# Tracked bomb disposal robot

**Why we need it**
- We clear suspect objects from stations, airports and public buildings. Today a technician in a suit makes the first approach.
- We need a remotely driven tracked robot that goes in first, takes the object away or cuts its wire.
- We build and repair our own field equipment, so our crews must be able to keep it running.

**What it must do**
- Climb and descend stairs of up to 45 degrees with risers of up to 200 mm, without turning round on a landing.
- Drive at 0.9 m/s or more on level ground.
- Lift 2 kg at full reach, and reach at least 1.2 m beyond the front of its tracks.
- Grip objects up to 140 mm wide, lying at any angle.
- Cut a 3 mm cable with a 1.5 mm² copper core.
- Show the operator the surroundings on all sides, and the object at close range.

**Limits**
- Passes through a gap of 650 mm.
- No longer than 1.1 m over the tracks; what reaches out to the object may overhang when stowed.
- Under 80 kg, so that four people can load it.
- Runs on 24 V, charged from our 10 A van chargers. One hour's mission on a charge.
- Works in rain, dust and grit. It needn't wade.

**Safety**
- On a stop command, or after 1 s without radio, every drive loses power and holds its position, on stairs too. Pictures stay on.
- If the robot is dead, a technician can still get at the battery and fuses.

**Service**
- Crews tension the tracks and change worn treads in the field, with hand tools and without opening the body.

**Volume**
- 10 robots a year.

**Design reasoning**

## What the stairs ask for

A 45 degree stair with 200 mm risers has its step edges 283 mm apart along the slope. A track that always rests on two of them needs a flat run of 566 mm. I set the axles 751 mm apart, which makes 976 mm over the cleats.

At the brief's limit, 80 kg plus 2 kg of load, each track pulls 82 × 9.81 × sin 45° / 2 = 284 N. At the sprocket's pitch radius of 83.5 mm that is 23.7 Nm. A 350 W brushless motor, geared 30:1 and then 25:15 by a short chain, gives 24 Nm rated and 60 Nm peak at 120 rpm, or 1.05 m/s.

A bare track climbs a step only to about the height of its axle, here 112 mm. Raising the front axle above 200 mm would help in one direction only. Flippers at both ends let the robot climb either end first, so it needn't turn on a landing. Each is 340 mm between centres. They also lengthen the base on the slope and lift the belly off an obstacle.

## Flippers through hollow hubs

Each flipper shares its axle with the main track. The track's hub is hollow and runs in two 45 mm bearings; the flipper's 25 mm shaft passes through it. A second sprocket on the hub drives the flipper's own track at the same speed.

When four flippers lift the robot evenly, each takes 82 × 9.81 / 4 × 0.34 = 68 Nm at the brief's limit, and 59 Nm at the 69 kg that I expect plus the load. The drive gives 66 Nm rated and 110 Nm peak.

The hull is 280 mm wide inside, and two 140 mm flipper motors laid across it would fill it. So each lies along the hull and turns a module 2 worm on a 40-tooth wheel. The wheel sits on a tolerance ring that slips near 110 Nm, so a fall doesn't break the teeth. A sensor on the shaft itself still knows the angle afterwards.

The track motors are 158 mm long and can't lie end to end either. I stagger them, with their axes 77 mm apart for bodies of 72 mm.

## Tracks that a crew can mend

A moulded rubber belt would be lighter, but main track and flipper would each need a large mould, for ten robots a year. I use 5/8 inch roller chain with tapped tabs, 128 and 66 links long. One small mould makes all 260 cleats. Each is vulcanised on an aluminium plate and held by two M3 screws, so a worn one is changed on the robot.

The flipper's shaft must stay in line with its hub, so the main track is tensioned by sliding the whole front axle with its bulkhead and flipper drives. Jack screws outside the hull push it 16 mm. That takes up 32 mm of chain, or two links, which can then be removed. Each flipper's tip axle is an eccentric on its bolt, and half a turn takes up 16 mm.

## An arm that folds over the hull

A single boom of this reach would be longer than the robot. Two links of 535 and 700 mm fold over the deck instead; the gripper then overhangs the tracks by about 0.3 m. Turret, shoulder, elbow, wrist pitch and wrist roll make five axes.

| Joint | Needed with 2 kg at full reach | Rated / peak |
|---|---|---|
| Shoulder | 2 × 9.81 × 1.57 = 31 Nm; about 85 with the arm's weight (estimate) | 105 / 130 Nm |
| Elbow | 2 × 9.81 × 1.04 = 20 Nm; about 45 with the arm's weight (estimate) | 52 / 70 Nm |
| Wrist pitch | 6.6 for the load + 4.0 for the gripper = 10.6 Nm | 12 / 18 Nm |
| Wrist roll | a load 0.2 m off the axis: 4 Nm | 4 / 6 Nm |

Turret, shoulder, elbow and wrist pitch each end in a worm, which holds well and puts the motor beside or inside its link. The upper arm is a 40 × 50 × 2 mm tube. At its root screws 85 Nm makes about 19 MPa, so stiffness and room for the motor set its size. The forearm is a 32 × 2 mm tube, bonded on a 60 mm spigot.

A crossed roller bearing carries the turret, because there is no height for two separate bearings above the flipper drives.

## Gripping and cutting with one drive

One worm between two wheels closes both fingers, which open to about 175 mm at the tips. Short blades sit near the pivots, where the lever is small. A separate cutter would need a drive of its own. I expect the cable to take 330 N; at 36 mm on two fingers that is 24 Nm, and friction brings it to about 28.5 Nm. The drive's peak is 30 Nm.

Blades only cut if they stay close. A disc spring presses each finger against a shim, which is ground on assembly until the blades pass 0.04 mm apart.

## Ten a year: plate, bar and few moulds

- **Hull:** side plates and bulkheads are 8 mm 6061, laser-cut; the side plates are milled hollow. Floor, trays and end covers are 5052 sheet, cut and, where needed, bent.
- **Housings, blocks and gripper body:** milled or turned 6061. Castings would need patterns for a handful of parts.
- **Track hubs, track sprockets, flipper shafts, axles and elbow fork:** 7075, for keys, teeth and thin walls.
- **Worms and arm shafts:** 42CrMo4. The worms are hardened and run on bought bronze wheels.
- **Rubber:** only cleats and road-wheel tyres are moulded; the jaws' facings are cut from sheet.
- **Elbow hood:** printed PA12, since it only keeps grease in and grit out.

Motors, bearings, chains, drivers, cameras, seals and connectors are bought.

## Power, stop and cables

A 24 V, 20 Ah pack feeds a 100 A fuse, an isolator and a contactor. All drives at their ratings take about 73 A, and the 12 V converter 3 A. The stop button lies in the contactor's coil circuit, and half a second of radio silence opens it too. Spring brakes then hold tracks, flippers, shoulder and elbow; the other axes rely on their worms or gearheads. Cameras and radio are fed ahead of the contactor. The camera's pan and tilt share that 12 V supply and would keep their power after a stop, so a relay on the controller board, its coil beside the contactor's, cuts these two drives alone.

A slip ring in the turret's 25 mm bore spares the harness a twist of 342 degrees. Elbow, wrist and roll have free cable loops. Everything on the deck plugs into one junction box, except the antenna, whose two leads go straight to the radios. So the deck comes off whole.

## Building and opening it

Trays and cross members go on the floor, then the bulkheads with their flipper drives. The side plates follow, each with its hubs and track motor. Road wheels, chains, cleats, flippers and end covers come next, then the deck with turret and mast, the battery and, last, the arm.

The folded arm lies over the battery hatch. On a dead robot one hand holds the shoulder's brake open by its lever, and the other winds the arm up with a 5 mm hexagon key in the worm. The lever springs back when let go, since one that latches could leave the arm hanging on its 6 degree worm above a technician's hands.

## Check against the brief

- **Stairs:** torque suffices, with 20.6 Nm needed at the expected mass. Nor does the robot tip back with its arm folded and its lower flippers in line with the tracks: the lowest step edge is then at least 375 + 336 − 283 = 428 mm behind the middle, and at 45 degrees the centre of mass would have to lie about as high above the steps. The deck is only 229 mm up. Track friction and grip are to be tested.
- **Speed:** met, 1.05 m/s.
- **2 kg at full reach:** met on rated torque, by estimated arm masses, as long as the load's centre lies no more than 70 mm ahead of the jaws' middle: the wrist has (12 − 10.6) / 19.6 = 0.07 m to spare, less what the gripper's rework adds in weight. Reach beyond the tracks is 1.36 m, or 1.35 m with the front axle jacked fully forward.
- **Grip:** the opening is met, with about 175 mm at the tips, and so is any angle, with ±180 degrees of roll. A box of 140 mm is held: with the fingers 46 degrees open, the jaws' inner flanks lie flat, 30 + 84 × sin 46° − 30 × cos 46° = 70 mm either side of the middle. A smooth round object of that width, taken across its axis, is held by friction alone. The jaws touch it 30 mm short of its middle and 63.2 mm to the side, which takes a friction of 30 / 63.2 = 0.47. At the fingers' rated 15 Nm each jaw presses with 7.5 / 0.089 = 84 N, and 2 kg hanging straight down from the jaws raise that to (84 × 30 / 70 + 9.8) / (84 × 63.2 / 70) = 0.60. Bare steel gives about 0.2 and would let it slip out, so the jaws' inner corners are faced with 5 mm of rubber. It ends 0.5 mm behind the steel teeth, so that the blades still close. Dry rubber gives about 0.7: to be tested. Wet rubber can give less than 0.47: missed for wet round objects. Jaws about 30 mm longer would reach past the object's middle, but 0.03 × 19.6 = 0.6 Nm of the wrist's spare 1.4 Nm would go on the load alone, so their shape has to be worked out.
- **Cable:** to be tested; the margin is only 5 per cent. If the blades fail, the fingers need a stronger drive.
- **View:** missed in the strips that the arm and the raised flippers hide, met elsewhere. The mast camera pans ±170 degrees, and a second camera sits on the gripper. Question to the buyer: may the operator move arm and flippers to see there, or are more cameras wanted?
- **Width:** met, 548 mm. **Length:** met with the flippers raised: 976 mm, or 992 mm with the front axle jacked fully forward.
- **Mass:** about 69 kg by adding up the pieces, so under 80 kg, but above my own budget of 60 kg. To be weighed.
- **24 V and charger:** met for the 24 V of pack and drives. The charger's 10 A would load the 10 A charging fuse fully for two hours, and a fuse should carry only about three quarters of its rating for long: missed until it is a 15 A fuse on 1.5 mm² leads. **One hour:** to be tested; the pack allows an average of 20 A.
- **Rain and dust:** seams, cables and most shafts are sealed, but the turret's bearing has only the disc's skirt over it, and the fingers' worm and wheels lie open to grit: missed at both. The turret needs a sealed bearing or a lip seal. A fixed cover would stand in the way of the fingers, which swing 49 degrees. A shield that turns with each finger has to be worked out, and then tested.
- **Stop:** met for the power, which every drive loses 0.5 s after the radio falls silent, the camera's pan and tilt by their own relay; the pictures stay on. The operator's stop command isn't in the model yet: missed until the controller board opens the contactor's coil circuit on it too. Whether the dead tilt servo still holds the camera is to be tested. Braking distance and holding on stairs are to be tested.
- **Dead robot:** to be tested. Two and a half turns of the key raise the arm 2.5 × 360 / 24 = 37.5 degrees, clear of the hatch. The key also turns the motor through its 80:1 gearhead; the torque for that isn't shown, and has to be measured before release.
- **Field service:** met; tensioners and cleats are all reached from outside.
- **Volume:** met with these processes.

Weak spots that I accept:
- On a slope above about 14 degrees the turret's rated 20 Nm can't swing the outstretched, loaded arm uphill (85 × sin 13.6° = 20), so the arm is folded first.
- Two flippers on one side can't both lie inward: each reaches 399 mm, and the axles are 751 mm apart.
- Changing the battery means raising the arm or swinging it aside, and undoing four screws.

To do next, as the model that follows has none of these changes yet:
1. Rework the gripper: jaws that hold wet round objects, and a cover for the fingers' gears. Holds up the release.
2. Get the buyer's answer on the view. Holds up the release, as more cameras would change the deck and its wiring.
3. Seal the turret's bearing, change the charging fuse and its leads, and add the operator's stop command. Holds up the release.

design.py (build123d, millimetres) builds the pieces and their assembly, and ends with product, the parts list, where each made piece names the folder of its shop programs. Its other words: bodies: what moves as one, the first standing still; joins: how the copies of a body hold; joints: a tree, each at 0 in the pose drawn; stops: copies that meet at the end of a range; couples: gears, screws, belts and cables; cables: drawn only; order: each copy with the way it comes from, and how far; show: about six seconds of the product at work; bends: pressed aside as the other moves; yearly: how many are made in a year; spec: the ratings, loads, sizes and flows of such a product; drives: what moves each axis; tools: tool points with their payload; tolerances: datums, sizes and fits that matter, by piece. Part 1 of 6:

FILE: design.py
"""Tracked bomb disposal robot: two main tracks, four tracked flippers, a five-axis arm with gripper and cutter, and a camera mast."""

from contextlib import contextmanager
from math import acos, asin, atan2, cos, degrees, hypot, pi, radians, sin, sqrt, tan

from build123d import *


# ---------------------------------------------------------------- sizes
# The hull's origin lies midway between the flipper axes: x forward, y left, z up.
BASE = 751
AXLE_HEIGHT = 392.4
HULL_IN, PLATE = 140, 8  # inner face and thickness of a side plate
HULL_OUT = HULL_IN + PLATE
HULL_LOW, HULL_TOP = -46, 114
FLOOR_T, DECK_T, END_T = 1.5, 3, 1.2
DECK = HULL_TOP + DECK_T
DECK_END, FLOOR_END, SEAM = 404, 434, 0.2
NOSE, NOSE_R, CHIN, CHIN_R, CHIN_END = 477, 73, -29, 4, 440
DECK_SCREWS, FLOOR_SCREWS = (60, 180, 290, 370), (-408, -290, -180, -60, 60, 180, 290, 350)
END_SCREWS = (22, -14)
# An end cover laps under the deck and under the floor: where each lap begins and its screws stand
DECK_LAP, DECK_LAP_SCREW, FLOOR_LAP, FLOOR_LAP_SCREW, LAP_Y = 389, 397, 417, 426, 48
TAIL_FLAT = 70  # the tail's upper edge is cut off at 45 degrees, which keeps its switches clear of a wall and of the ground
BULKHEAD_X, CROSS_X = 323.5, (-2.5, 82.5)
BULKHEAD_SCREWS, CROSS_SCREWS = (-30, 30, 98), (-30, 98)
TIE_Y, REAR_TIE_Y = 120, 55  # screws of deck and floor in the cross members
SIDE_POCKETS = [(-112, -14, -33, 100), (9, 71, -33, 100), (142, 276, -33, 100), (258, 312, 22, 100), (-312, -124, 62, 100), (94, 130, 26, 100), (348, 440, 50, 92), (-416, -337, 54, 92),
                (436, 464, -21, 21), (-462, -432, -18, 46)]
DECK_POCKET, DECK_SKIN = (-192, -20, 122), 1.5  # from below, between the hatches
SIDE_SKIN, CHAIN_TAKE_UP = 1.5, 5  # under a pocket; the slots in which a track motor's posts slide
MOTOR_POCKET = {1: (-214, -142, -33, 54), -1: (-312, -232, -33, 54)}  # beside the track motor's posts
HATCH_X, HATCH, HATCH_HOLE, HATCH_SCREW = (-255, 40), (100, 200, 14), (78, 178), (44, 94)
GASKET_T, GASKET_GAP, CLINCH_HOLE = 1.5, 1.2, 5.4  # free and squeezed; hole of a self-clinching nut M4
EDGE_BREAK = 0.3  # on the cut edges that a hand meets; small and thin pieces are tumbled instead
PANEL_Y, PANEL_D = (108, 0, -108), 22  # isolator, stop button and charging socket on the tail's flat
ISOLATOR_BODY, ISOLATOR_NECK = (44, 30), 10  # diameter and depth behind the panel; its M22x1 neck stands this far out
ISOLATOR_STUDS = (16, 16, 24)  # two M8, each with its lug under an insulating boot: diameter, length and distance apart

# Ball bearings: bore, outside and width
BEARINGS = {6004: (20, 42, 12), 6005: (25, 47, 12), 6805: (25, 37, 7), 6901: (12, 24, 6), 6902: (15, 28, 7), 6903: (17, 30, 7), 6904: (20, 37, 9), 6905: (25, 42, 9), 6909: (45, 68, 12),
            7002: (15, 32, 9), 7003: (17, 35, 10), 71901: (12, 24, 6), 71902: (15, 28, 7)}  # the last four have angular contact, for the worms' thrust
CIRCLIPS = {15: (14.3, 1), 17: (16.2, 1), 20: (19, 1.2), 25: (23.9, 1.2), 45: (42.5, 1.75), 58: (55, 2)}  # DIN 471: groove, thickness
TIGHT = 0.01  # interference of a ring, N7 in its housing and m5 on its shaft
SEAT = {number: round(outside - TIGHT, 2) for number, (_, outside, _) in BEARINGS.items()}

# Track chain 520: 5/8 inch pitch, 1/4 inch inside, with a tapped tab on each outer link plate.
PITCH, ROLLER, CHAIN_IN, LINK_H, LINK_T = 15.875, 10.16, 6.35, 14, 1.8
MAIN_LINKS, FLIPPER_LINKS, HUB_TEETH, TIP_TEETH, SPROCKET_T = 128, 66, 33, 12, 6
CLEAT_L, CLEAT_W, CLEAT_H, CLEAT_SHOULDER = 24, 44, 20.5, 7
CLEAT_PLATE, CLEAT_CORE, CLEAT_SCREW = (18, 36, 3), (12, 16, 9.5), 13  # the plate that a cleat is vulcanised on, and its two screws
TOOTH_BEVEL = 0.09  # of the pitch, on each side of a sprocket's teeth, at 30 degrees
TIP_WEB = 3  # half the shoulder between a tip sprocket's two bearings
CLEAT_SEAT = LINK_H / 2 + LINK_T
MAIN_Y, FLIPPER_Y = 180, 240
WHEEL_X, WHEEL_D, WHEEL_W, WHEEL_GROOVE, WHEEL_CAP, WHEEL_PCD, WHEEL_BARREL = 126, 174, 34, 152, 84, 58, 40
POST_WASHER = (6.4, 18, 1.6)  # ISO 7093, wide enough to cover a slot
LOCK_WASHER = (4.3, 9, 0.8)  # ISO 7089
AXLE_WASHER = (8.4, 21, 4)  # DIN 7349, thick enough to span the axle's hole
WHEEL_WEB, TYRE_GAP = 13, 10  # half the width that hub and cap clamp, and half the chain's groove
WHEEL_DISH, TREAD_T, FACING_T = (54, 57), 4, 3  # the slope in a wheel's face; the rubber under the chain, and beside it
DISC_HUB, DISC_WEB_T, DISC_DRUM_T = 68, 3.5, 4  # inside a wheel's disc
# The main tracks are tensioned by sliding the front axle, with its housings, bulkhead and flipper drives, in slots of the side plates.
# Its travel takes up two links, which can then be taken out
TRACK_TAKE_UP, BULKHEAD_SLOT = 16, 5.8
SLIDE_FLANGE, SLIDE_LUG, SLIDE_SCREWS = (-74, 82, 43, 4), (8, 12), [(72, -30), (72, 30)]  # rear end, front end, half height, thickness; length and width
JACK, JACK_X, JACK_EAR, JACK_L, SLOT_COVER = (12, 32, 12), 289, 10, 40, (46, 13, 2)  # the block of the screw that pushes the axle forward; the strip over the top slot

# Corner: sizes along the axle count from the hull's middle plane.
HOUSING_D, HOUSING_PCD, HOUSING_IN, HOUSING_FLANGE = 76, 86, 112, 154
HUB_D, HUB_IN, HUB_PILOT, DRUM_D, DRUM_PCD = 45, 90, 50, 72, 61
HUB_OUT, HUB_SEAT = FLIPPER_Y + SPROCKET_T / 2, HUB_D - 0.08  # the drive sprocket slides onto this seat
FLIPPER_L, FLIPPER_R, FLIPPER_TIP_R, FLIPPER_T, FLIPPER_GAP, FLIPPER_EDGE = 340, 85, 30, 5, 50, 2
FLIPPER_BOLTS = [(141, 42), (141, -42), (243, 26), (243, -26)]
FLIPPER_FACE = FLIPPER_Y + FLIPPER_GAP / 2 + FLIPPER_T
# A flipper's track is tensioned by turning its tip axle, which is an eccentric on its bolt: half a turn takes up 16 of chain, 1.5 per cent
TIP_THROW, TIP_LOCK, TIP_COLLAR = 4, 10.5, 21  # the lock screw stands this far from the bolt
PLATE_L = FLIPPER_L + TIP_THROW
RING_D, RING_T, RING_PCD, RING_BOSS, DISC_D, DISC_T = 114, 4, 96, 44, 64, 1.5
SHAFT_D, SHAFT_END, MAGNET = 25, 25, (12, 3)
MAGNET_OUT, YOKE_PILOT = 7, 35  # a magnet's face beyond its sensor's foot; the yoke's hole that holds the clutch hub until its shaft is in
WORM_Y, YOKE_IN, YOKE_OUT, YOKE_HALF, LUG_SCREW, YOKE_FOOT = 60, 36, 47, 48, 19, -22
SLIP_D, SLIP_END = 58, 6.6  # seat of the tolerance ring, and its length beyond the wheel
YOKE_CAP_T = 5
SENSOR_EAR, SENSOR_H = 24, 14
SENSOR_PLATE_T, SENSOR_FLANGE_T, SENSOR_FIXING = 4, 3, 6  # the bracket of a flipper's sensor
# Drive chain 06B
DRIVE_PITCH, DRIVE_ROLLER, DRIVE_TEETH, DRIVE_T, DRIVE_Y = 9.525, 6.35, (25, 15), 5.2, 102.5
DRIVE_LINKS = {1: 42, -1: 58}  # left and right
MOTOR_Z, MOTOR_FACE, MOTOR_PLATE_T, MOTOR_PCD, MOTOR_POSTS = -8, 84, 6, 52, [(44, -22), (30, 42), (-22, 54)]

# Worm sets: module, worm's pitch diameter, journal, shoulder, end, threaded length and motor shaft
WORM = dict(m=2, d=24, journal=15 + TIGHT, shoulder=39, end=48, thread=36, bore=8)
ELBOW_WORM = dict(WORM, shoulder=27, end=36)
SHOULDER_WORM = dict(m=3, d=28, journal=17 + TIGHT, shoulder=38, end=48, thread=42, bore=10, socket=(5, 12))  # a hexagon key winds it by hand
SMALL_WORM = dict(m=1, d=16, journal=12 + TIGHT, shoulder=21, end=27, thread=20, bore=6)
WORM_KEYWAY, BROACH_ROOM, CHIP_HOLE = 15, 2.5, 5  # behind its keyway a worm's bore is this much wider, or has a cross hole where the broach can't pass
# Wheels: teeth, width, bore, centre distance, turn of the teeth against the keyway in pitches, and hubs (diameter, collar, length on each side)
BIG_WHEEL = dict(worm=WORM, teeth=40, width=16, bore=SLIP_D + 2, centres=52, phase=0)
ARM_WHEEL = dict(worm=WORM, teeth=28, width=15, bore=SHAFT_D, centres=40, phase=0, hubs=(36, 34, 1.9))
SMALL_WHEEL = dict(worm=SMALL_WORM, teeth=44, width=9.6, bore=12, centres=30, phase=0.25)
SHOULDER_WHEEL = dict(worm=SHOULDER_WORM, teeth=24, width=24, bore=SHAFT_D, centres=50, phase=0, hubs=(40, 31, 7), web=(56, 10))  # with a web: its diameter and thickness
WRIST_WHEEL = dict(SMALL_WHEEL, width=10, hubs=(20, 15, 5.95))
# DIN 6885: width, height, depth in shaft and hub. The hollow 45 mm hub takes the key of a 25 mm shaft, to keep its wall.
KEYS = {25: (8, 7, 4, 3.3), 45: (8, 7, 4, 3.3), 14: (5, 5, 3, 2.3), 12: (4, 4, 2.5, 1.8), 10: (3, 3, 1.8, 1.4), 8: (2, 2, 1.2, 1), 6: (2, 2, 1.2, 1)}

# Turret and shoulder
TURRET_X, TURRET_D, TURRET_LOW, TURRET_TOP, TURRET_SKIN = 292, 196, 123, 141, 5
TURRET_RIM_PCD, RACE_PCD, RACE_H, TURRET_BORE, TURRET_HOLE = 180, (45, 83), 15, 25, 70  # crossed roller bearing CRBD03515A
TURRET_FLANGE_T, TURRET_WORM_Z, BLOCK_SCREW, BLOCK_EAR, BLOCK_T, BLOCK_SINK = 6, 91, 19, 27, 12, 9
RACE_SINK, SPINDLE_TOP, TURRET_DOWELS = 4.4, DECK + 8.5, [(0, -15), (0, 15)]  # the disc's and the outer ring's counterbores; two dowels clock spindle and disc
DOWEL_SLIP = 3.1  # the dowels are tight in the spindle, and slide into these holes of the disc
BLANK_HOLE = 11  # in the deck, under each screw of the shoulder box
RACE_D, RACE_SEAT, LEDGE = 95, (101, 2), 1.5  # the flange's rim round the bearing, and its ledges for the worm's blocks
STOP_TURN, STOP_R, STOP_LUG, LUG_SCREWS = 25, 70, (53, 85, 12, 15), (58, 79)  # the end stop: a lug under the disc, and a screw's head on the deck opposite
TURRET_STOP = round(180 - degrees(asin((STOP_LUG[2] / 2 + 5) / STOP_R)), 2)
POLE_RING, READ_HEAD, READ_SCREWS = (72, 100, 6), (36.6, 13, 24, 8), [(-8, 46), (8, 46)]  # ring: outside, underside, height; head: from the axis, depth, width, height
SLIP_RING, SLIP_PCD = (24.8, 32, 20, 6), 31  # diameter, length over and under its flange, and its stub
SHOULDER_X, SHOULDER_Z = -15, 184
BOX_HALF, BOX_NEAR, BOX_FAR, BOX_TOP, BOX_WORM_Y, BOX_MOTOR_SCREW = 51, -80, -8, 83, -42, 26
BOX_ROOM, BOX_OFFSET = 41, 10  # the room round the wheel; the gearhead's shaft lies this much above its middle
BOX_LOW = TURRET_TOP - SHOULDER_Z
BOX_FEET = [(-34, -38), (-34, -68), (34, -56), (34, -72)]
BOX_FIXINGS = [(SHOULDER_X + x, y) for x, y in BOX_FEET]  # about the turret's axis
BOX_COVER_SCREWS = [(x, z) for x in (-46, 46) for z in (-26, 22, 77)]
BRACKET_IN, BRACKET_OUT, BRACKET_FOOT_T, BRACKET_FEET = 38, 43, 5, [(-18, 56), (10, 56), (38, 56)]
# The arm's lead plugs into a socket under the shoulder's axis, so that its loop only swings round with the arm
SOCKET_AT, SOCKET, SOCKET_EAR, ARM_PLUG = (SHOULDER_X, 78), (28, 26, 18), 19, (22, 28)  # the socket's size; the plug's diameter and height
RELEASE_PLUG = 8  # closes the way to the shoulder worm's hexagon socket
LAMP_Y, LAMP_SCREWS = -48, [(-25, -17), (-25, 17)]

# Arm: x runs along each link, z up from it.
ARM_Y, UPPER_L, UPPER_H, UPPER_W, UPPER_WALL, UPPER_FROM, UPPER_TO = 16, 535, 50, 40, 2, 45, 497
ROOT_SCREWS = (57, 77)
ELBOW_UP = ARM_WHEEL["centres"]
CHEEK_R, CHEEK_T, CHEEK_TAIL, COVER_D, COVER_PCD = 36, 9, 385, 41, 35
CHEEK_SCREWS = [(507, -20.5), (535, -20.5), (558, -20.5), (502, 20.5)]
TAIL_X, TAIL_Z, TAIL_T, TAIL_CLIP = (397, 452), 17, 4, (428, -2)
TAIL_SCREWS = [(x, s * TAIL_Z) for x in TAIL_X for s in (-1, 1)]
ARM_DRIVER, DRIVER_X, DRIVER_SCREW = (110, 30, 20), 205, 45  # drives elbow, wrist and gripper from inside the upper arm, whose wall cools it
ELBOW_CAP_SCREW, ELBOW_MOTOR_PCD, ELBOW_PILOT = (15.5, 15), 20, 14
RIVET_NUTS = {3: (5, 8), 4: (6, 9)}  # hole and length
HOOD_R, HOOD_T, HOOD_HALF, WINDOW = 32.6, 1.2, 9.1, 27  # the hood over the elbow's wheel, and half the window that it stands in
FORE_L, FORE_D, FORE_WALL, FORE_DROP, FORE_FROM, FORE_SCREWS = 700, 32, 2, -10, 80, (90, 130)
FORK_SCREW = (70, -15)  # closes the hole by which a draw wire leads the harness round into the tube
FORE_SPIGOT = (FORE_D - 2 * FORE_WALL - 0.2, 60)  # the tube is bonded on it with epoxy, which 70 Nm press with 4 MPa
WRIST_UP = FORE_DROP + SMALL_WHEEL["centres"]
WRIST_HALF, WRIST_TOP, WRIST_TAIL, WRIST_FLOOR, WRIST_LID_T = 19, 40, -54, -34, 3
WRIST_LID_SCREWS = [(-2, 35), (22, 35), (-21, -45.5), (14, -45.5)]
WRIST_ROOM, WRIST_LIFT, WIRE_ROOM, WRIST_CLIP = 47.6, 2.5, (-16, 31), (-30.5, -34)  # the wheel's room, which is longer upward to get it over the worm; the wires' own room
NOSE_CAP_SCREW, SMALL_MOTOR_PCD, SMALL_PILOT = (13.5, 11.5), 17, 11
ROLL_FROM, ROLL_HEAD, ROLL_TO, ROLL_D, ROLL_FLAT, ROLL_MOTOR, ROLL_SCREWS = 58, 88, 163, 36, 20.5, 134, (64, 82)
ROLL_CAP_PCD, ROLL_CAP_T, ROLL_PCD, WRIST_CHEEK_T, SQUARE = 40, 3, 24, 4, 9
CHEEK_HUB, PINCH = (24, 8), (-20, 8, 4, -15.5)  # a wrist cheek's hub; its lugs' end and half width, their slit, and the screw's place
# Gripper: its origin lies between the finger pivots.
GRIP_AT, GRIP_BACK, GRIP_FRONT, GRIP_W, GRIP_TOP, GRIP_MOTOR, GRIP_COVER_T = 248, -73, -24, 50, 27, -42, 4
GRIP_SCREWS = [(y, z) for y in (-20.5, 20.5) for z in (22.5, GRIP_MOTOR / 2)]
GRIP_NOSE, GRIP_GEAR_X, GRIP_KEY = (34, 30), -71, (7, 12)  # the key on the worm's tail: its middle from the end, and its length
KNUCKLE_T, KNUCKLE_SCREWS = 4, [(x, y) for x in (-15, 7) for y in (-13.5, 13.5)]
KNUCKLE_DOWELS, THROAT = [(-4, -13), (-4, 13)], (35, 42.5, 5.3, 8.3)  # the throat's bottom and tips, and its two ribs above and below the blades
CASE_COVER_T, CASE_COVER_SCREWS = 1.5, [(-27, 21), (-27, 2), (-27, -24), (-44, 21), (-58, -21)]
FINGER_Y, FINGER_T, FINGER_GAP = SMALL_WHEEL["centres"], 4.2, SMALL_WHEEL["width"]
JAW_SCREWS, BLADE_SCREWS = [(84, -16), (93, -22.5)], [(36, -3), (48, -4)]

# Mast and electrics
MAST_AT, MAST_D, MAST_FOOT, MAST_H, MAST_PCD, MAST_MOTOR, MAST_SET = (-338, -105), 50, 58, 111, 50, 78, 91
HEAD_LOW, HEAD, HEAD_SCREWS, TILT_Z, TILT_TOP = 118, (36, 56, 100), (12, 18), 83, 32
HEAD_LID_SCREWS = [(y, z) for y in (-25, 25) for z in (4, 97)]
TILT_LOW, TILT_R = -36, 20
TILT_HALF, TILT_T, TILT_X, HORN_PCD, SERVO_SCREWS = 31, 3, (-42, 23), 16, [(x, z) for x in (-11, 11) for z in (-16, -30)]
ANTENNA_AT, MAST_FEED = (-336, 100), (MAST_AT[0] - 10, MAST_AT[1])
ANTENNA_STUD = 8
MAST_GLAND, MAST_DRAIN = (MAST_AT[0] - 32, MAST_AT[1] + 27), (135, 3, 3)  # the camera's lead leaves the deck behind the column; the drain's direction, height and size
TRAY_Z, TRAY_T, TRAY_HALF, MOUNT_Y = -34, 1.5, 126, 120
TRAYS = {"front": (94, 306), "rear": (-136, -12)}
TRAY_WINDOWS = [(236, 294, 42, 110), (236, 294, -110, -42), (-110, -38, -96, 6)]
BATTERY, BATTERY_Y, BATTERY_SCREWS = (76, 140, 168), 18, [(x, 86) for x in (-20, 20)]
BATTERY_PLUG, PLUG_AT = (36, 18, 26), (0, -81, 80)  # on the pack's end, where a hand reaches it through the hatch
STRAP = (20, 110, 5)  # the pack's pull strap as it lies: width, length and height
# The leads of the deck plug into a box beside the pack: its size and place, and each plug's place, size and cable
JUNCTION, JUNCTION_AT = (66, 44, 26), (HATCH_X[1], -106)
JUNCTION_SCREWS = [(JUNCTION_AT[0] + x, JUNCTION_AT[1]) for x in (-24, 24)]
DECK_PLUGS = {"Arm plug": ((16, 0), 26, 10), "Turret plug": ((-18, 11), 15, 5), "Mast plug": ((-18, -11), 15, 5)}
DECK_PLUG_H = 32
BOARD, BOARD_AT, BOARD_HOLE = (100, 130), (-74, -45), (45, 60)
SOCKETS = {"supply": (42, -44), "coil": (42, -24), "bus": (42, 44), "modem": (-22, 57), "arm": (0, 57), "video": (22, 57), "stop": (-42, 46),
           "left sensor": (-42, 30), "right sensor": (-42, 14), "mast": (-42, -20), "pan": (-42, -42)}  # on the board
# Bought units on the trays: size, and where each copy stands
UNITS = {
    "Track driver": ((64, 74, 26), [(132, 77)]),
    "Motor driver": ((60, 72, 18), [(200, -77), (200, 0), (200, 77)]),
    "Contactor": ((44, 60, 48), [(132, 0)]),
    "Fuse holder": ((56, 72, 24), [(134, -76)]),
    "Converter": ((56, 66, 22), [(268, 0)]),
    "Radio modem": ((44, 70, 16), [(-102, 68)]),
    "Video transmitter": ((36, 56, 16), [(-46, 68)]),
}

GROMMETS = {"arm": (25, UPPER_WALL, 23), "sensor": (10, UPPER_WALL, 7), "forearm": (12, 3.65, 9), "wrist": (10, 3, 8.2), "head": (8, 1.5, 5), "turret": (TURRET_BORE, 13, 23)}  # hole, wall, bore
GLANDS = {12: (15, 22, 4.2, 17), 16: (19, 25, 8.2, 22)}  # across flats, height, bore as tightened, and the lock nut's flats
CLIPS, CLIP_REACH = {"elbow": 11.6, "wrist": 8.2}, 4.5  # the loops of two P-clips, and their distance from the screw
# The two cable seals in the deck: hole, oversize and height, and each cable's place and diameter
SEALS = {"turret": (TURRET_BORE, 1.6, 10), "mast": (18, 1.4, DECK_T)}
LEADS = {"turret": {"shoulder": (-2, -3, 6), "sensor": (6, -4, 3), "arm": (3, 5, 8)}, "mast": {"pan": (3, 3, 3)}}

FLIPPER_LEAN = {(-1, 1): 3.6, (-1, -1): -5.4, (1, 1): 6.1, (1, -1): -2.5}  # (side, end): degrees forward
UPPER_RISE, FORE_RISE, WRIST_DIP, ROLL, PAN = 9.6, 11.2, 14.2, 30, -18
FINGER_OPEN = 6 * 360 / SMALL_WHEEL["teeth"]  # six turns of the worm

COARSE = {2.5: 0.45, 3: 0.5, 4: 0.7, 5: 0.8, 6: 1, 8: 1.25}
CLEARANCE = {2.5: 2.9, 3: 3.4, 4: 4.5, 5: 5.5, 6: 6.6, 8: 9}
X, Y, Z = Vector(1, 0, 0), Vector(0, 1, 0), Vector(0, 0, 1)
UP, DOWN = (Align.CENTER, Align.CENTER, Align.MIN), (Align.CENTER, Align.CENTER, Align.MAX)


# ---------------------------------------------------------------- features
def at(point, z=Z, x=None):
    """A frame at a point, with its z and x along these."""
    return Plane(point, x_dir=x, z_dir=z).location


def ring(pcd, count, z=0, start=0):
    return [(pcd / 2 * cos(a), pcd / 2 * sin(a), z) for a in (radians(start + 360 * k / count) for k in range(count))]


def corners(a, b):
    return [(i * a, j * b) for i in (-1, 1) for j in (-1, 1)]


def on_x(x, points):
    return [(x, p[0], p[1]) for p in points]


def on_y(y, points):
    return [(p[0], y, p[1]) for p in points]


def on_z(z, points):
    return [(p[0], p[1], z) for p in points]


def block(x, y, z, mode=Mode.ADD, r=0, along=Axis.Z):
    """A block between two values on each axis, its edges along one axis rounded by r."""
    solid = Solid.make_box(*(abs(b - a) for a, b in (x, y, z)), Plane((min(x), min(y), min(z))))
    add(solid.fillet(r, solid.edges().filter_by(along)) if r else solid, mode=mode)


def pocket(x, y, z, r=0, along=Axis.Z):
    block(x, y, z, Mode.SUBTRACT, r, along)


def boss(points, out, d, height):
    with Locations(*[at(p, out) for p in points]):
        Cylinder(d / 2, height, align=UP)


def holes(points, out, d, depth):
    """Holes in the face that looks toward out."""
    with Locations(*[at(p, out) for p in points]):
        Cylinder(d / 2, depth, align=DOWN, mode=Mode.SUBTRACT)


def tapped(points, out, m, depth):
    """Blind threads; the core hole runs three pitches further."""
    holes(points, out, m, depth)
    holes(points, out, m - COARSE[m], depth + 3 * COARSE[m])


def sunk(points, out, m, depth):
    """Clearance holes, countersunk for ISO 10642."""
    holes(points, out, CLEARANCE[m], depth)
    with Locations(*[at(p, out) for p in points]):
        Cone(CLEARANCE[m] / 2, 1.12 * m, 1.12 * m - CLEARANCE[m] / 2, align=DOWN, mode=Mode.SUBTRACT)


def seat(point, out, d, depth):
    """A bore with a lead-in."""
    holes([point], out, d, depth)
    with Locations(at(point, out)):
        Cone(d / 2, d / 2 + 0.4, 0.4, align=DOWN, mode=Mode.SUBTRACT)


def drill_point(point, way, d):
    with Locations(at(point, way)):
        Cone(d / 2, 0, d / 2 / tan(radians(70)), align=(Align.CENTER, Align.CENTER, Align.MIN), mode=Mode.SUBTRACT)


def keyway(point, out, d, depth):
    """A broached keyway toward +x in a bore of d."""
    width, _, _, rise = KEYS[d]
    with Locations(at(point, out, X)):
        Box(d / 2 + rise, width, depth, align=(Align.MIN, Align.CENTER, Align.MAX), mode=Mode.SUBTRACT)


def keyseat(d, z, length, side=1):
    """A milled keyseat on the +x or -x side of a shaft along z."""
    width, _, sink, _ = KEYS[d]
    with BuildSketch(Plane.YZ.offset(side * (d / 2 - sink))) as slot:
        with Locations((0, z)):
            SlotOverall(length, width, rotation=90)
    extrude(slot.sketch, sink + 1, dir=X * side, mode=Mode.SUBTRACT)


def outline(*points):
    """A polygon; a corner's third number is its radius."""
    with BuildSketch() as sketch:
        Polygon(*[p[:2] for p in points], align=None)
        for p in points:
            if len(p) > 2:
                fillet(sketch.vertices().sort_by_distance((*p[:2], 0))[0], p[2])
    return sketch.sketch


def teardrop(r0, r1, length):
    """Two rounds on the x axis and their tangents."""
    a = acos((r0 - r1) / length)
    with BuildSketch() as sketch:
        with BuildLine():
            big = ThreePointArc((r0 * cos(a), r0 * sin(a)), (-r0, 0), (r0 * cos(a), -r0 * sin(a)))
            small = ThreePointArc((length + r1 * cos(a), -r1 * sin(a)), (length + r1, 0), (length + r1 * cos(a), r1 * sin(a)))
            Line(big @ 1, small @ 0)
            Line(small @ 1, big @ 0)
        make_face()
    return sketch.sketch


def turned(start, outside, inside=0, lead_in=0.5):
    """The half section of a turned piece along z. outside, inside: (diameter, up to z) for each step; a number is a plain bore."""
    inside = inside if isinstance(inside, list) else [(inside, outside[-1][1])]
    run = lambda steps: [(d / 2, z) for (d, z1), z0 in zip(steps, [start] + [s[1] for s in steps]) for z in (z0, z1)]
    sharp, points = run(outside) + run(inside)[::-1], []
    for a, b, c in zip(sharp[-1:] + sharp, sharp, sharp[1:] + sharp[:1]):
        u, v = Vector(a) - Vector(b), Vector(c) - Vector(b)
        deep = b in run(inside)[1:-1] and b[0] < 8
        if b[0] and not deep and v.cross(u).Z > 0 and min(u.length, v.length) >= 2.9 * lead_in > 0:
            points += [tuple(Vector(b) + w.normalized() * lead_in)[:2] for w in (u, v)]
        else:
            points.append(b)
    return Plane.XZ * outline(*points)


def polar(r, a, z=0):
    return Vector(r * cos(a), r * sin(a), z)


def gear_outline(m, teeth, helix=0, backlash=0.1, phase=0):
    """Involute teeth of 20 degrees, with a gap on +x."""
    r = m * teeth / 2 / cos(helix)
    pressure = atan2(tan(radians(20)), cos(helix))
    base, involute = r * cos(pressure), lambda a: tan(a) - a
    half_gap = lambda at_r: pi / 2 / teeth + backlash / 2 / r - involute(pressure) + involute(acos(min(base / at_r, 1)))
    radii = [r + m * k for k in (-1.25, -0.7, 0, 0.5, 1)]
    edges = []
    for k in range(teeth):
        a, b = (2 * pi * (k + phase + i) / teeth for i in (0, 1))
        rising, falling = [polar(q, a + half_gap(q)) for q in radii], [polar(q, b - half_gap(q)) for q in radii[::-1]]
        edges += [Edge.make_three_point_arc(polar(radii[0], a - half_gap(radii[0])), polar(radii[0], a), rising[0]), Edge.make_spline(rising),
                  Edge.make_three_point_arc(rising[-1], polar(radii[-1], (a + b) / 2), falling[0]), Edge.make_spline(falling)]
    return Face(Wire(edges))


def pitch_radius(teeth, pitch=PITCH):
    return pitch / 2 / sin(pi / teeth)


def sprocket_outline(teeth, pitch=PITCH, roller=ROLLER):
    """Roller chain teeth, with a roller's seat on +x."""
    r, s, lean = pitch_radius(teeth, pitch), roller / 2 + 0.12, radians(20 + 150 / teeth)
    tip, foot, way = tooth_bevel(teeth, pitch)[0], Vector(r - s * sin(lean), s * cos(lean)), Vector(cos(lean), sin(lean))
    crest = foot + way * (sqrt(foot.dot(way) ** 2 + tip**2 - foot.length**2) - foot.dot(way))
    edges = []
    for k in range(teeth):
        here = lambda p, side=1, step=0: Vector(p.X, side * p.Y).rotate(Axis.Z, 360 * (k + step) / teeth)
        edges += [Edge.make_line(here(crest, -1), here(foot, -1)), Edge.make_three_point_arc(here(foot, -1), here(Vector(r - s, 0)), here(foot)),
                  Edge.make_line(here(foot), here(crest)), Edge.make_three_point_arc(here(crest), here(Vector(tip, 0), 1, 0.5), here(crest, -1, 1))]
    return Face(Wire(edges))


def tooth_bevel(teeth, pitch=PITCH):
    """The radius of a sprocket's tips, and how much each side is thinned there."""
    return pitch_radius(teeth, pitch) + 0.19 * pitch, round(TOOTH_BEVEL * pitch, 1)


def sprocket_rim(teeth, z, t, pitch=PITCH, roller=ROLLER):
    """A toothed disc about a height, its teeth bevelled on both sides to lead into the chain."""
    (tip, depth), slope = tooth_bevel(teeth, pitch), tan(radians(30))
    extrude(Pos(0, 0, z) * sprocket_outline(teeth, pitch, roller), t / 2, both=True)
    for s in (-1, 1):
        face = z + s * t / 2
        revolve(Plane.XZ * outline((tip - depth / slope, face), (tip + 1, face), (tip + 1, face - s * (depth + slope))), Axis.Z, mode=Mode.SUBTRACT)


def solve(miss, low, high):
    """Where miss, which rises from low to high, is zero."""
    for _ in range(50):
        low, high = (low, (low + high) / 2) if miss((low + high) / 2) > 0 else ((low + high) / 2, high)
    return low


def chain_arcs(teeth, centres, bows, pitch=PITCH):
    """A loop round two sprockets on the x axis as arcs (centre, radius, from, links); bows: curvature of the lower and upper run."""
    r0, r1 = (pitch_radius(n, pitch) for n in teeth)
    runs = []
    for side, bow in zip((-1, 1), bows):
        big = 1 / max(bow, 1e-7)
        x = ((big - r0) ** 2 - (big - r1) ** 2 + centres**2) / 2 / centres
        y = sqrt((big - r0) ** 2 - x * x)
        runs.append((Vector(x, -side * y), big, atan2(side * y, -x), atan2(side * y, centres - x)))
    (q0, big0, a0, b0), (q1, big1, a1, b1) = runs
    arcs = [(Vector(), r0, -pi, a0), (q0, big0, a0, b0), (X * centres, r1, b0, b1), (q1, big1, b1, a1), (Vector(), r0, a1, pi)]
    return [(centre, r, a, (b - a) / 2 / asin(pitch / 2 / r)) for centre, r, a, b in arcs]


def chain_pins(arcs, pitch=PITCH):
    """The pins of a loop, and the angle of a roller on each of its two sprockets."""
    pins, seats, done = [], [], 0
    for centre, r, start, links in arcs:
        angle = lambda k: start + (k + 0.5 - done) * 2 * asin(pitch / 2 / r)
        seats.append(degrees(angle(len(pins))))
        while len(pins) + 0.5 < done + links:
            pins.append(centre + polar(r, angle(len(pins))))
        done += links
    return pins[-1:] + pins[:-1], (seats[0], seats[2])


def link_count(arcs):
    return sum(arc[3] for arc in arcs)


def links(pins, first):
    """Frames on every second link: x along it, y outward."""
    return [at((a + b) / 2, Z, a - b) for a, b in list(zip(pins, pins[1:] + pins[:1]))[first::2]]


# The main chain's slack hangs in its lower run; a flipper's guide bows both runs; a drive chain is pulled taut by its motor.
MAIN_SAG = solve(lambda k: link_count(chain_arcs((HUB_TEETH,) * 2, BASE, (k, 0))) - MAIN_LINKS, 0, 0.002)
MAIN_PINS, MAIN_SEATS = chain_pins(chain_arcs((HUB_TEETH,) * 2, BASE, (MAIN_SAG, 0)))
FLIPPER_BOW = solve(lambda k: link_count(chain_arcs((HUB_TEETH, TIP_TEETH), FLIPPER_L, (k, k))) - FLIPPER_LINKS, 0, 0.003)
FLIPPER_ARCS = chain_arcs((HUB_TEETH, TIP_TEETH), FLIPPER_L, (FLIPPER_BOW,) * 2)
FLIPPER_PINS, FLIPPER_SEATS = chain_pins(FLIPPER_ARCS)
DRIVE_CENTRES = {side: solve(lambda c: link_count(chain_arcs(DRIVE_TEETH, c, (0, 0), DRIVE_PITCH)) - n, 80, 250) for side, n in DRIVE_LINKS.items()}
DRIVE_LOOPS = {side: chain_pins(chain_arcs(DRIVE_TEETH, c, (0, 0), DRIVE_PITCH), DRIVE_PITCH) for side, c in DRIVE_CENTRES.items()}
MOTOR_X = {side: round(sqrt(c * c - MOTOR_Z**2) - BASE / 2, 2) for side, c in DRIVE_CENTRES.items()}


def lead_angle(worm):
    return asin(worm["m"] / worm["d"])


def lead(worm):
    return pi * worm["m"] / cos(lead_angle(worm))


# ---------------------------------------------------------------- hull
RIM_Y = HULL_IN + PLATE / 2
MEMBER_X = (-BULKHEAD_X, *CROSS_X)  # those that are fixed; the front bulkhead slides
DECK_FIXINGS = [p for x in DECK_SCREWS for p in corners(x, RIM_Y)] + [(x, s * (REAR_TIE_Y if x == -BULKHEAD_X else TIE_Y)) for x in MEMBER_X for s in (-1, 1)]
FLOOR_FIXINGS = [(x, s * RIM_Y) for x in FLOOR_SCREWS for s in (-1, 1)] + [(x, s * TIE_Y) for x in MEMBER_X for s in (-1, 1)]
SIDE_FIXINGS = [(x, z) for x in MEMBER_X for z in (CROSS_SCREWS if x in CROSS_X else BULKHEAD_SCREWS)]
SLIDE_FIXINGS, JACK_FIXINGS = [(BASE / 2 + x, z) for x, z in SLIDE_SCREWS], [(JACK_X, s * JACK_EAR) for s in (-1, 1)]
BATTERY_FIXINGS = [(HATCH_X[1] + x, BATTERY_Y + s * y) for x, y in BATTERY_SCREWS for s in (-1, 1)]
STOP_AT = tuple(polar(-STOP_R, radians(STOP_TURN)))[:2]
CHIN_SLOPE = atan2(CHIN - HULL_LOW, NOSE - CHIN_END)
END_TOP, END_LOW = HULL_TOP - END_T, HULL_LOW - FLOOR_T  # the inside of an end cover
LAP_ROW = (-RIM_Y, -LAP_Y, LAP_Y, RIM_Y)  # the two inner screws go into clinch nuts
DECK_LAPS, FLOOR_LAPS = ([(s * x, y) for s in (-1, 1) for y in LAP_ROW] for x in (DECK_LAP_SCREW, FLOOR_LAP_SCREW))
PANEL = at((NOSE - TAIL_FLAT / 2, 0, END_TOP - TAIL_FLAT / 2), X + Z, X - Z)


def end_edge(end):
    """The corners of the nose or the tail, from the chin upward, with their radii."""
    return [(NOSE, CHIN, CHIN_R)] + ([(NOSE, END_TOP, NOSE_R)] if end > 0 else [(NOSE, END_TOP - TAIL_FLAT, CHIN_R), (NOSE - TAIL_FLAT, END_TOP, CHIN_R)])


def tray_mounts(tray):
    x0, x1 = TRAYS[tray]
    return [(x, y) for x in (x0 + 8, x1 - 8) for y in (-MOUNT_Y, MOUNT_Y)]


def motor_posts(side):
    return [(MOTOR_X[side] + x, MOTOR_Z + z) for x, z in MOTOR_POSTS]


def axle_slot(side):
    """The front hub's housing slides in this."""
    with BuildSketch() as sketch:
        with Locations((-side * (BASE + TRACK_TAKE_UP) / 2, 0)):
            SlotCenterToCenter(TRACK_TAKE_UP, HOUSING_D)
    return sketch.sketch


def side_plate(side):
    """x along the hull as seen from outside, y up, z from the inner face outward."""
    seen = lambda points: on_z(PLATE, [(-side * x, z) for x, z in points])
    floor_end, lap = FLOOR_END + SEAM, DECK_LAP - SEAM  # its edge steps past the floor and the cover's lap, and leaves no way in for water
    half = lambda end: [(floor_end, HULL_LOW), (floor_end, END_LOW), *end_section(end)[1:-1], (lap, END_TOP), (lap, HULL_TOP)]
    with BuildPart() as part:
        extrude(outline(*half(-side), *[(-p[0], *p[1:]) for p in half(side)[::-1]]), PLATE, dir=Z)
        for x0, x1, z0, z1 in SIDE_POCKETS + [MOTOR_POCKET[side]]:
            pocket((-side * x0, -side * x1), (z0, z1), (0, PLATE - SIDE_SKIN), 9)
        seat(seen([(-BASE / 2, 0)])[0], Z, HOUSING_D, PLATE)
        holes(seen([(x - BASE / 2, z) for x, z, _ in ring(HOUSING_PCD, 6)]), Z, 5, PLATE)
        for end in (-1, 1):
            tapped([(end * NOSE, z, PLATE / 2) for z in END_SCREWS], X * end, 4, 8)
        holes(seen([(-WHEEL_X, 0), (WHEEL_X, 0)]), Z, 12, PLATE)
        sunk(seen(SIDE_FIXINGS), Z, 5, PLATE)
        holes(seen(SLIDE_FIXINGS), Z, 6, PLATE)
        holes(seen(JACK_FIXINGS), Z, 5, PLATE)
        with BuildSketch():  # slots, to pull the drive chain and the main track taut from outside
            with Locations(*[p[:2] for p in seen(motor_posts(side))]):
                SlotCenterToCenter(CHAIN_TAKE_UP, CLEARANCE[6])
            with Locations(*[p[:2] for p in seen([(BULKHEAD_X + TRACK_TAKE_UP / 2, z) for z in BULKHEAD_SCREWS])]):
                SlotCenterToCenter(TRACK_TAKE_UP, BULKHEAD_SLOT)
            add(axle_slot(side))
        extrude(amount=PLATE, mode=Mode.SUBTRACT)
        tapped([(s * x, HULL_TOP, PLATE / 2) for x in DECK_SCREWS for s in (-1, 1)], Y, 4, 9)
        tapped([(s * DECK_LAP_SCREW, END_TOP, PLATE / 2) for s in (-1, 1)], Y, 4, 9)
        tapped([(-side * x, HULL_LOW, PLATE / 2) for x in (*FLOOR_SCREWS, -FLOOR_LAP_SCREW, FLOOR_LAP_SCREW)], -Y, 4, 10)
    return part.part


def make_side_plate_left():
    return side_plate(1)


def make_side_plate_right():
    return side_plate(-1)


def member(side_screws, deck_y=None):
    """The blank of a cross member: x across the hull, y up. deck_y: deck and floor are screwed to it."""
    with BuildPart() as part:
        block((-HULL_IN, HULL_IN), (HULL_LOW, HULL_TOP), (-PLATE / 2, PLATE / 2))
        for s in (-1, 1):
            tapped([(s * HULL_IN, z, 0) for z in side_screws], X * s, 5, 9 if deck_y else 11)
            if deck_y:
                tapped([(s * deck_y, HULL_TOP, 0)], Y, 4, 9)
                tapped([(s * TIE_Y, HULL_LOW, 0)], -Y, 4, 10)
    return part.part


def make_cross_member():
    with BuildPart() as part:
        add(member(CROSS_SCREWS, TIE_Y))
        pocket((-127, 127), (HULL_LOW + 13, HULL_TOP - 13), (-PLATE, PLATE), 12)
        for s in (-1, 1):  # clear of the battery hatch's screws
            pocket((s * HATCH_SCREW[1] - 6, s * HATCH_SCREW[1] + 6), (HULL_TOP - 3, HULL_TOP + 9), (-PLATE, PLATE), 2)
    return part.part


def yoke_screws(side):
    return [(side * WORM_Y + y, BIG_WHEEL["centres"] + z) for y, z in corners(LUG_SCREW, LUG_SCREW)]


def bulkhead(end):
    """Carries two flippers' torque from their yokes to the side plates."""
    through = (-PLATE, PLATE)
    with BuildPart() as part:
        add(member(BULKHEAD_SCREWS, REAR_TIE_Y if end < 0 else None))
        pocket((-30, 30), (-38, 62 if end > 0 else 104), through, 8)
        for side in (-1, 1):
            holes([(side * WORM_Y, BIG_WHEEL["centres"], PLATE / 2)], Z, 25, PLATE)
            holes(on_z(PLATE / 2, yoke_screws(side)), Z, CLEARANCE[4], PLATE)
            holes([(side * (YOKE_IN + YOKE_OUT) / 2, YOKE_FOOT, PLATE / 2)], Z, CLEARANCE[5], PLATE)
            pocket((side * 92, side * 126), (58, 96), through, 8)
            for run in ((HULL_LOW - 9, -27), (19, 40)) * (end < 0):  # the drive chain passes here
                pocket((side * 92, side * 113), run, through, 5)
        if end > 0:  # room for the turret's flange and wheel
            pocket((-98, 98), (HULL_TOP - 7, HULL_TOP + 9), through, 3)
            pocket((-36, 36), (74, HULL_TOP + 9), through, 6)
    return part.part


def make_front_bulkhead():
    return bulkhead(1)


def make_rear_bulkhead():
    return bulkhead(-1)


def make_floor():
    with BuildPart() as part:
        block((-FLOOR_END, FLOOR_END), (-HULL_OUT, HULL_OUT), (0, FLOOR_T), r=2)
        holes(on_z(FLOOR_T, FLOOR_FIXINGS + BATTERY_FIXINGS + tray_mounts("front") + tray_mounts("rear") + JUNCTION_SCREWS), Z, CLEARANCE[4], FLOOR_T)
        for x, y in FLOOR_LAPS:
            holes([(x, y, FLOOR_T)], Z, CLINCH_HOLE if abs(y) == LAP_Y else CLEARANCE[4], FLOOR_T)
    return part.part


def make_deck():
    about = lambda centre, points: [(centre[0] + p[0], centre[1] + p[1], DECK_T) for p in points]
    with BuildPart() as part:
        block((-DECK_END, DECK_END), (-HULL_OUT - 1, HULL_OUT + 1), (0, DECK_T), r=2)
        pocket(DECK_POCKET[:2], (-DECK_POCKET[2], DECK_POCKET[2]), (0, DECK_T - DECK_SKIN), 12)
        holes(on_z(DECK_T, DECK_FIXINGS + DECK_LAPS), Z, CLEARANCE[4], DECK_T)
        for x in HATCH_X:
            pocket((x - HATCH_HOLE[0] / 2, x + HATCH_HOLE[0] / 2), (-HATCH_HOLE[1] / 2, HATCH_HOLE[1] / 2), (0, DECK_T), 4)
            holes(about((x, 0), corners(*HATCH_SCREW)), Z, CLINCH_HOLE, DECK_T)
        holes([(TURRET_X, 0, DECK_T)], Z, RACE_SEAT[0] + 0.4, DECK_T)
        holes(about((TURRET_X, 0), [STOP_AT]), Z, CLEARANCE[6], DECK_T)
        holes(about((TURRET_X, 0), BOX_FIXINGS), Z, BLANK_HOLE, DECK_T)
        holes(about((TURRET_X, 0), ring(TURRET_RIM_PCD, 16)) + about(MAST_AT, ring(MAST_PCD, 4)), Z, CLEARANCE[4], DECK_T)
        holes([(*MAST_FEED, DECK_T)], Z, SEALS["mast"][0], DECK_T)
        holes([(*MAST_GLAND, DECK_T)], Z, 12.2, DECK_T)
        holes([(*ANTENNA_AT, DECK_T)], Z, 8.4, DECK_T)
    return part.part


def end_section(end):
    """The inside of an end cover, from its lap under the floor to its lap under the deck."""
    return [(FLOOR_LAP, END_LOW), (CHIN_END - FLOOR_T / tan(CHIN_SLOPE), END_LOW, CHIN_R), *end_edge(end), (DECK_LAP, END_TOP)]


def end_cover(end):
    """The cover of the nose or the tail, on the side plates' edges."""
    inside = end_section(end)
    normals = [(Vector(b[:2]) - Vector(a[:2])).normalized().cross(Z) for a, b in zip(inside, inside[1:])]
    outside = [(*tuple(Vector(p[:2]) + (u + v) * END_T / (1 + u.dot(v)))[:2], *(r + END_T for r in p[2:])) for p, u, v in zip(inside, normals[:1] + normals, normals + normals[-1:])]
    with BuildPart() as part:
        extrude(Plane.XZ * outline(*outside, *inside[::-1]), HULL_OUT, both=True)
        lap_ends = part.faces().filter_by(Axis.X).sort_by(Axis.X)[:2]
        chamfer((part.faces().filter_by(Axis.Y) + lap_ends).edges(), EDGE_BREAK)  # brushed
        for y in LAP_ROW:
            holes([(DECK_LAP_SCREW, y, HULL_TOP)], Z, CLINCH_HOLE if abs(y) == LAP_Y else CLEARANCE[4], END_T)
            holes([(FLOOR_LAP_SCREW, y, END_LOW)], Z, CLEARANCE[4], END_T)
        holes([(NOSE + END_T, s * RIM_Y, z) for s in (-1, 1) for z in END_SCREWS], X, CLEARANCE[4], END_T)
        if end < 0:
            holes([(PANEL * Pos(0, y, END_T)).position for y in PANEL_Y], X + Z, PANEL_D + 0.4, END_T)
    return part.part


def make_nose_cover():
    return end_cover(1)


def make_tail_cover():
    return end_cover(-1)


def hatch_room(wall):
    """The inside of a hatch cover, which leaves a pad at each screw."""
    x, y, pad = HATCH[0] / 2 - wall, HATCH[1] / 2 - wall, 11 - wall + 1
    quarter = [(x, y - pad, 4.5), (x - pad, y - pad, 2), (x - pad, y, 4.5)]
    half = quarter + [(-a, b, r) for a, b, r in quarter[::-1]]
    return outline(*half, *[(-a, -b, r) for a, b, r in half])


def make_hatch_cover():
    with BuildPart() as part:
        block((-HATCH[0] / 2, HATCH[0] / 2), (-HATCH[1] / 2, HATCH[1] / 2), (0, HATCH[2]), r=4)
        extrude(hatch_room(3), HATCH[2] - 2, dir=Z, mode=Mode.SUBTRACT)
        sunk(on_z(HATCH[2], corners(*HATCH_SCREW)), Z, 4, HATCH[2])
    return part.part


def make_hatch_gasket():
    with BuildPart() as part:
        block((-HATCH[0] / 2, HATCH[0] / 2), (-HATCH[1] / 2, HATCH[1] / 2), (0, GASKET_T), r=4)
        pocket((-HATCH_HOLE[0] / 2, HATCH_HOLE[0] / 2), (-HATCH_HOLE[1] / 2, HATCH_HOLE[1] / 2), (0, GASKET_T), 4)
        holes(on_z(GASKET_T, corners(*HATCH_SCREW)), Z, CLEARANCE[4], GASKET_T)
    return part.part


PAD_T, MAT_T = 10, 1.5  # the pack stands on rubber, under foam that is squeezed by a third


def make_battery_mat():
    with BuildPart() as part:
        block((-BATTERY[0] / 2, BATTERY[0] / 2), (-BATTERY[1] / 2, BATTERY[1] / 2), (0, MAT_T), r=5)
    return part.part


def make_battery_pad():
    with BuildPart() as part:
        block((-32, 32), (-67, 67), (0, PAD_T), r=6)
        pocket((-STRAP[0] / 2 - 2, STRAP[0] / 2 + 2), (-STRAP[1] / 2 - 2, STRAP[1] / 2 + 2), (0, PAD_T), 2)  # room for the pack's strap
    return part.part

BATTERY_BRACKET, FLARE = (64, 26, 36, 2), (24, 30)  # length, foot, height and thickness; length and angle of the lead-in


def make_battery_bracket():
    length, foot, height, t = BATTERY_BRACKET
    lean = radians(FLARE[1])
    y, z = FLARE[0] * sin(lean), height + FLARE[0] * cos(lean)
    with BuildPart() as part:
        extrude(Plane.YZ * outline((0, 0, 2 * t), (foot, 0), (foot, t), (t, t, t), (t, height - t * tan(lean / 2), t), (y + t * cos(lean), z - t * sin(lean)), (y, z), (0, height, 2 * t)), length / 2, both=True)
        holes([(x, y - BATTERY[1] / 2 - 0.5, t) for x, y in BATTERY_SCREWS], Z, CLEARANCE[4], t)
    return part.part


def unit_screws(size):
    return [(0, s * (size[1] / 2 - 8)) for s in (-1, 1)]


def board_posts():
    return [(BOARD_AT[0] + x, BOARD_AT[1] + y) for x, y in corners(*BOARD_HOLE)]


def tray(which):
    x0, x1 = TRAYS[which]
    screws = [(x + a, y + b) for size, spots in UNITS.values() for x, y in spots for a, b in unit_screws(size)] + board_posts()
    with BuildPart() as part:
        block((x0, x1), (-TRAY_HALF, TRAY_HALF), (0, TRAY_T), r=5)
        for a, b, *y in TRAY_WINDOWS:
            if x0 < a < x1:
                pocket((a, b), y, (0, TRAY_T), 10)
        holes(on_z(TRAY_T, tray_mounts(which)), Z, CLEARANCE[4], TRAY_T)
        holes(on_z(TRAY_T, [p for p in screws if x0 < p[0] < x1]), Z, CLEARANCE[3], TRAY_T)
    return part.part


def make_front_tray():
    return tray("front")


def make_rear_tray():
    return tray("rear")


def make_controller_board():
    with BuildPart() as part:
        block((-BOARD[0] / 2, BOARD[0] / 2), (-BOARD[1] / 2, BOARD[1] / 2), (0, 1.6))
        holes(on_z(1.6, corners(*BOARD_HOLE)), Z, 3.2, 1.6)
    return part.part


# ---------------------------------------------------------------- tracks
HOUSING_OUT = HOUSING_FLANGE + 8
HOUSING_BORE = [(SEAT[6909], HOUSING_IN + 12), (62, HOUSING_FLANGE - 12), (SEAT[6909], HOUSING_OUT)]  # seats for two bearings 6909 and a lip seal


def make_hub_housing():
    with BuildPart() as part:
        revolve(turned(HOUSING_IN, [(HOUSING_D - 0.08, HULL_OUT), (96, HOUSING_FLANGE), (HOUSING_D, HOUSING_OUT)], HOUSING_BORE), Axis.Z)
        holes(ring(HOUSING_PCD, 6, HOUSING_FLANGE), Z, CLEARANCE[5], HOUSING_FLANGE - HULL_OUT)
    return part.part


def make_sliding_housing():
    """Of a front hub, x forward. Its flange covers the side plate's slots, and is screwed through them to the bulkhead"""
    (back, front, half, t), (seat_d, inner), (waist, outer) = SLIDE_FLANGE, *HOUSING_BORE[:2]
    with BuildPart() as part:
        block((back, front), (-half, half), (HULL_OUT, HULL_OUT + t), r=10)
        block((back, back + SLIDE_LUG[0]), (-SLIDE_LUG[1] / 2, SLIDE_LUG[1] / 2), (HULL_OUT, HULL_OUT + JACK[2]))
        boss([(0, 0, HOUSING_IN)], Z, HOUSING_D - 0.08, HOUSING_OUT - HOUSING_IN)
        holes([(0, 0, HOUSING_OUT)], Z, waist, HOUSING_OUT - HOUSING_IN)
        seat((0, 0, HOUSING_IN), -Z, seat_d, inner - HOUSING_IN)
        seat((0, 0, HOUSING_OUT), Z, seat_d, HOUSING_OUT - outer)
        holes([(BULKHEAD_X - BASE / 2, z, HULL_OUT + t) for z in BULKHEAD_SCREWS[:2]], Z, CLEARANCE[5], t)
        with BuildSketch(Plane.XY.offset(HULL_OUT)):
            with Locations(*[(x - TRACK_TAKE_UP / 2, z) for x, z in SLIDE_SCREWS]):
                SlotCenterToCenter(TRACK_TAKE_UP, CLEARANCE[6])
        extrude(amount=t, mode=Mode.SUBTRACT)
    return part.part


def make_jack_block():
    length, height, t = JACK
    with BuildPart() as part:
        block((-length / 2, length / 2), (-height / 2, height / 2), (0, t), r=2)
        holes([(0, s * JACK_EAR, t) for s in (-1, 1)], Z, CLEARANCE[5], t)
        holes([(length / 2, 0, t / 2)], X, 5, length)
    return part.part


def make_slot_cover():
    length, height, t = SLOT_COVER
    with BuildPart() as part:
        with BuildSketch():
            SlotOverall(length, height)
        extrude(amount=t)
        holes([(0, 0, t)], Z, CLEARANCE[5], t)
    return part.part


DRIVE_KEY = (HUB_IN + 10, 16)  # middle, length


def make_track_hub():
    drum = (MAIN_Y + SPROCKET_T / 2, FLIPPER_Y - SPROCKET_T / 2)
    with BuildPart() as part:  # DIN 471 groove; seat for a bearing 6905
        revolve(turned(HUB_IN, [(HUB_SEAT, HOUSING_IN - 1.85), (42.5, HOUSING_IN), (HUB_D + TIGHT, HOUSING_FLANGE), (HUB_PILOT - 0.04, drum[0]),
                                (DRUM_D, drum[0] + 14.5), (HUB_PILOT - 2, drum[0] + 25), (DRUM_D, drum[1]), (HUB_PILOT - 0.04, HUB_OUT)],
                       [(33, HUB_IN + 24), (38, HOUSING_FLANGE + 4), (40, HUB_OUT - 9), (SEAT[6905], HUB_OUT)]), Axis.Z)
        tapped(ring(DRUM_PCD, 8, drum[0]), -Z, 5, 11)
        tapped(ring(DRUM_PCD, 8, drum[1]), Z, 5, 11)
        holes(ring(60, 8, drum[0], 22.5), -Z, 8, 11)  # for lightness; the sprockets cover them
        holes(ring(60, 8, drum[1], 22.5), Z, 8, 25)
        keyseat(HUB_D, *DRIVE_KEY)
    return part.part


def make_track_sprocket():
    with BuildPart() as part:
        sprocket_rim(HUB_TEETH, SPROCKET_T / 2, SPROCKET_T)
        holes([(0, 0, SPROCKET_T)], Z, HUB_PILOT, SPROCKET_T)
        holes(ring(DRUM_PCD, 8, SPROCKET_T), Z, CLEARANCE[5], SPROCKET_T)
        holes(ring(111, 8, SPROCKET_T, 22.5), Z, 36, SPROCKET_T)
    return part.part


TIP_HALF = TIP_WEB + BEARINGS[6903][2]


def make_tip_sprocket():
    with BuildPart() as part:  # a bearing 6903 is pressed in from each side, against the shoulder between them
        sprocket_rim(TIP_TEETH, 0, SPROCKET_T)
        Cylinder(18, 2 * TIP_HALF)
        for s in (-1, 1):
            seat((0, 0, s * TIP_HALF), Z * s, SEAT[6903], TIP_HALF - TIP_WEB)
        holes([(0, 0, TIP_WEB)], Z, 27, 2 * TIP_WEB)
    return part.part


def make_hub_drive_sprocket():
    # No stock sprocket of this size has so large a bore, or the hollow hub's small key, so it is made here.
    return make_drive_sprocket(*DRIVE_SPROCKETS["Hub drive sprocket"])
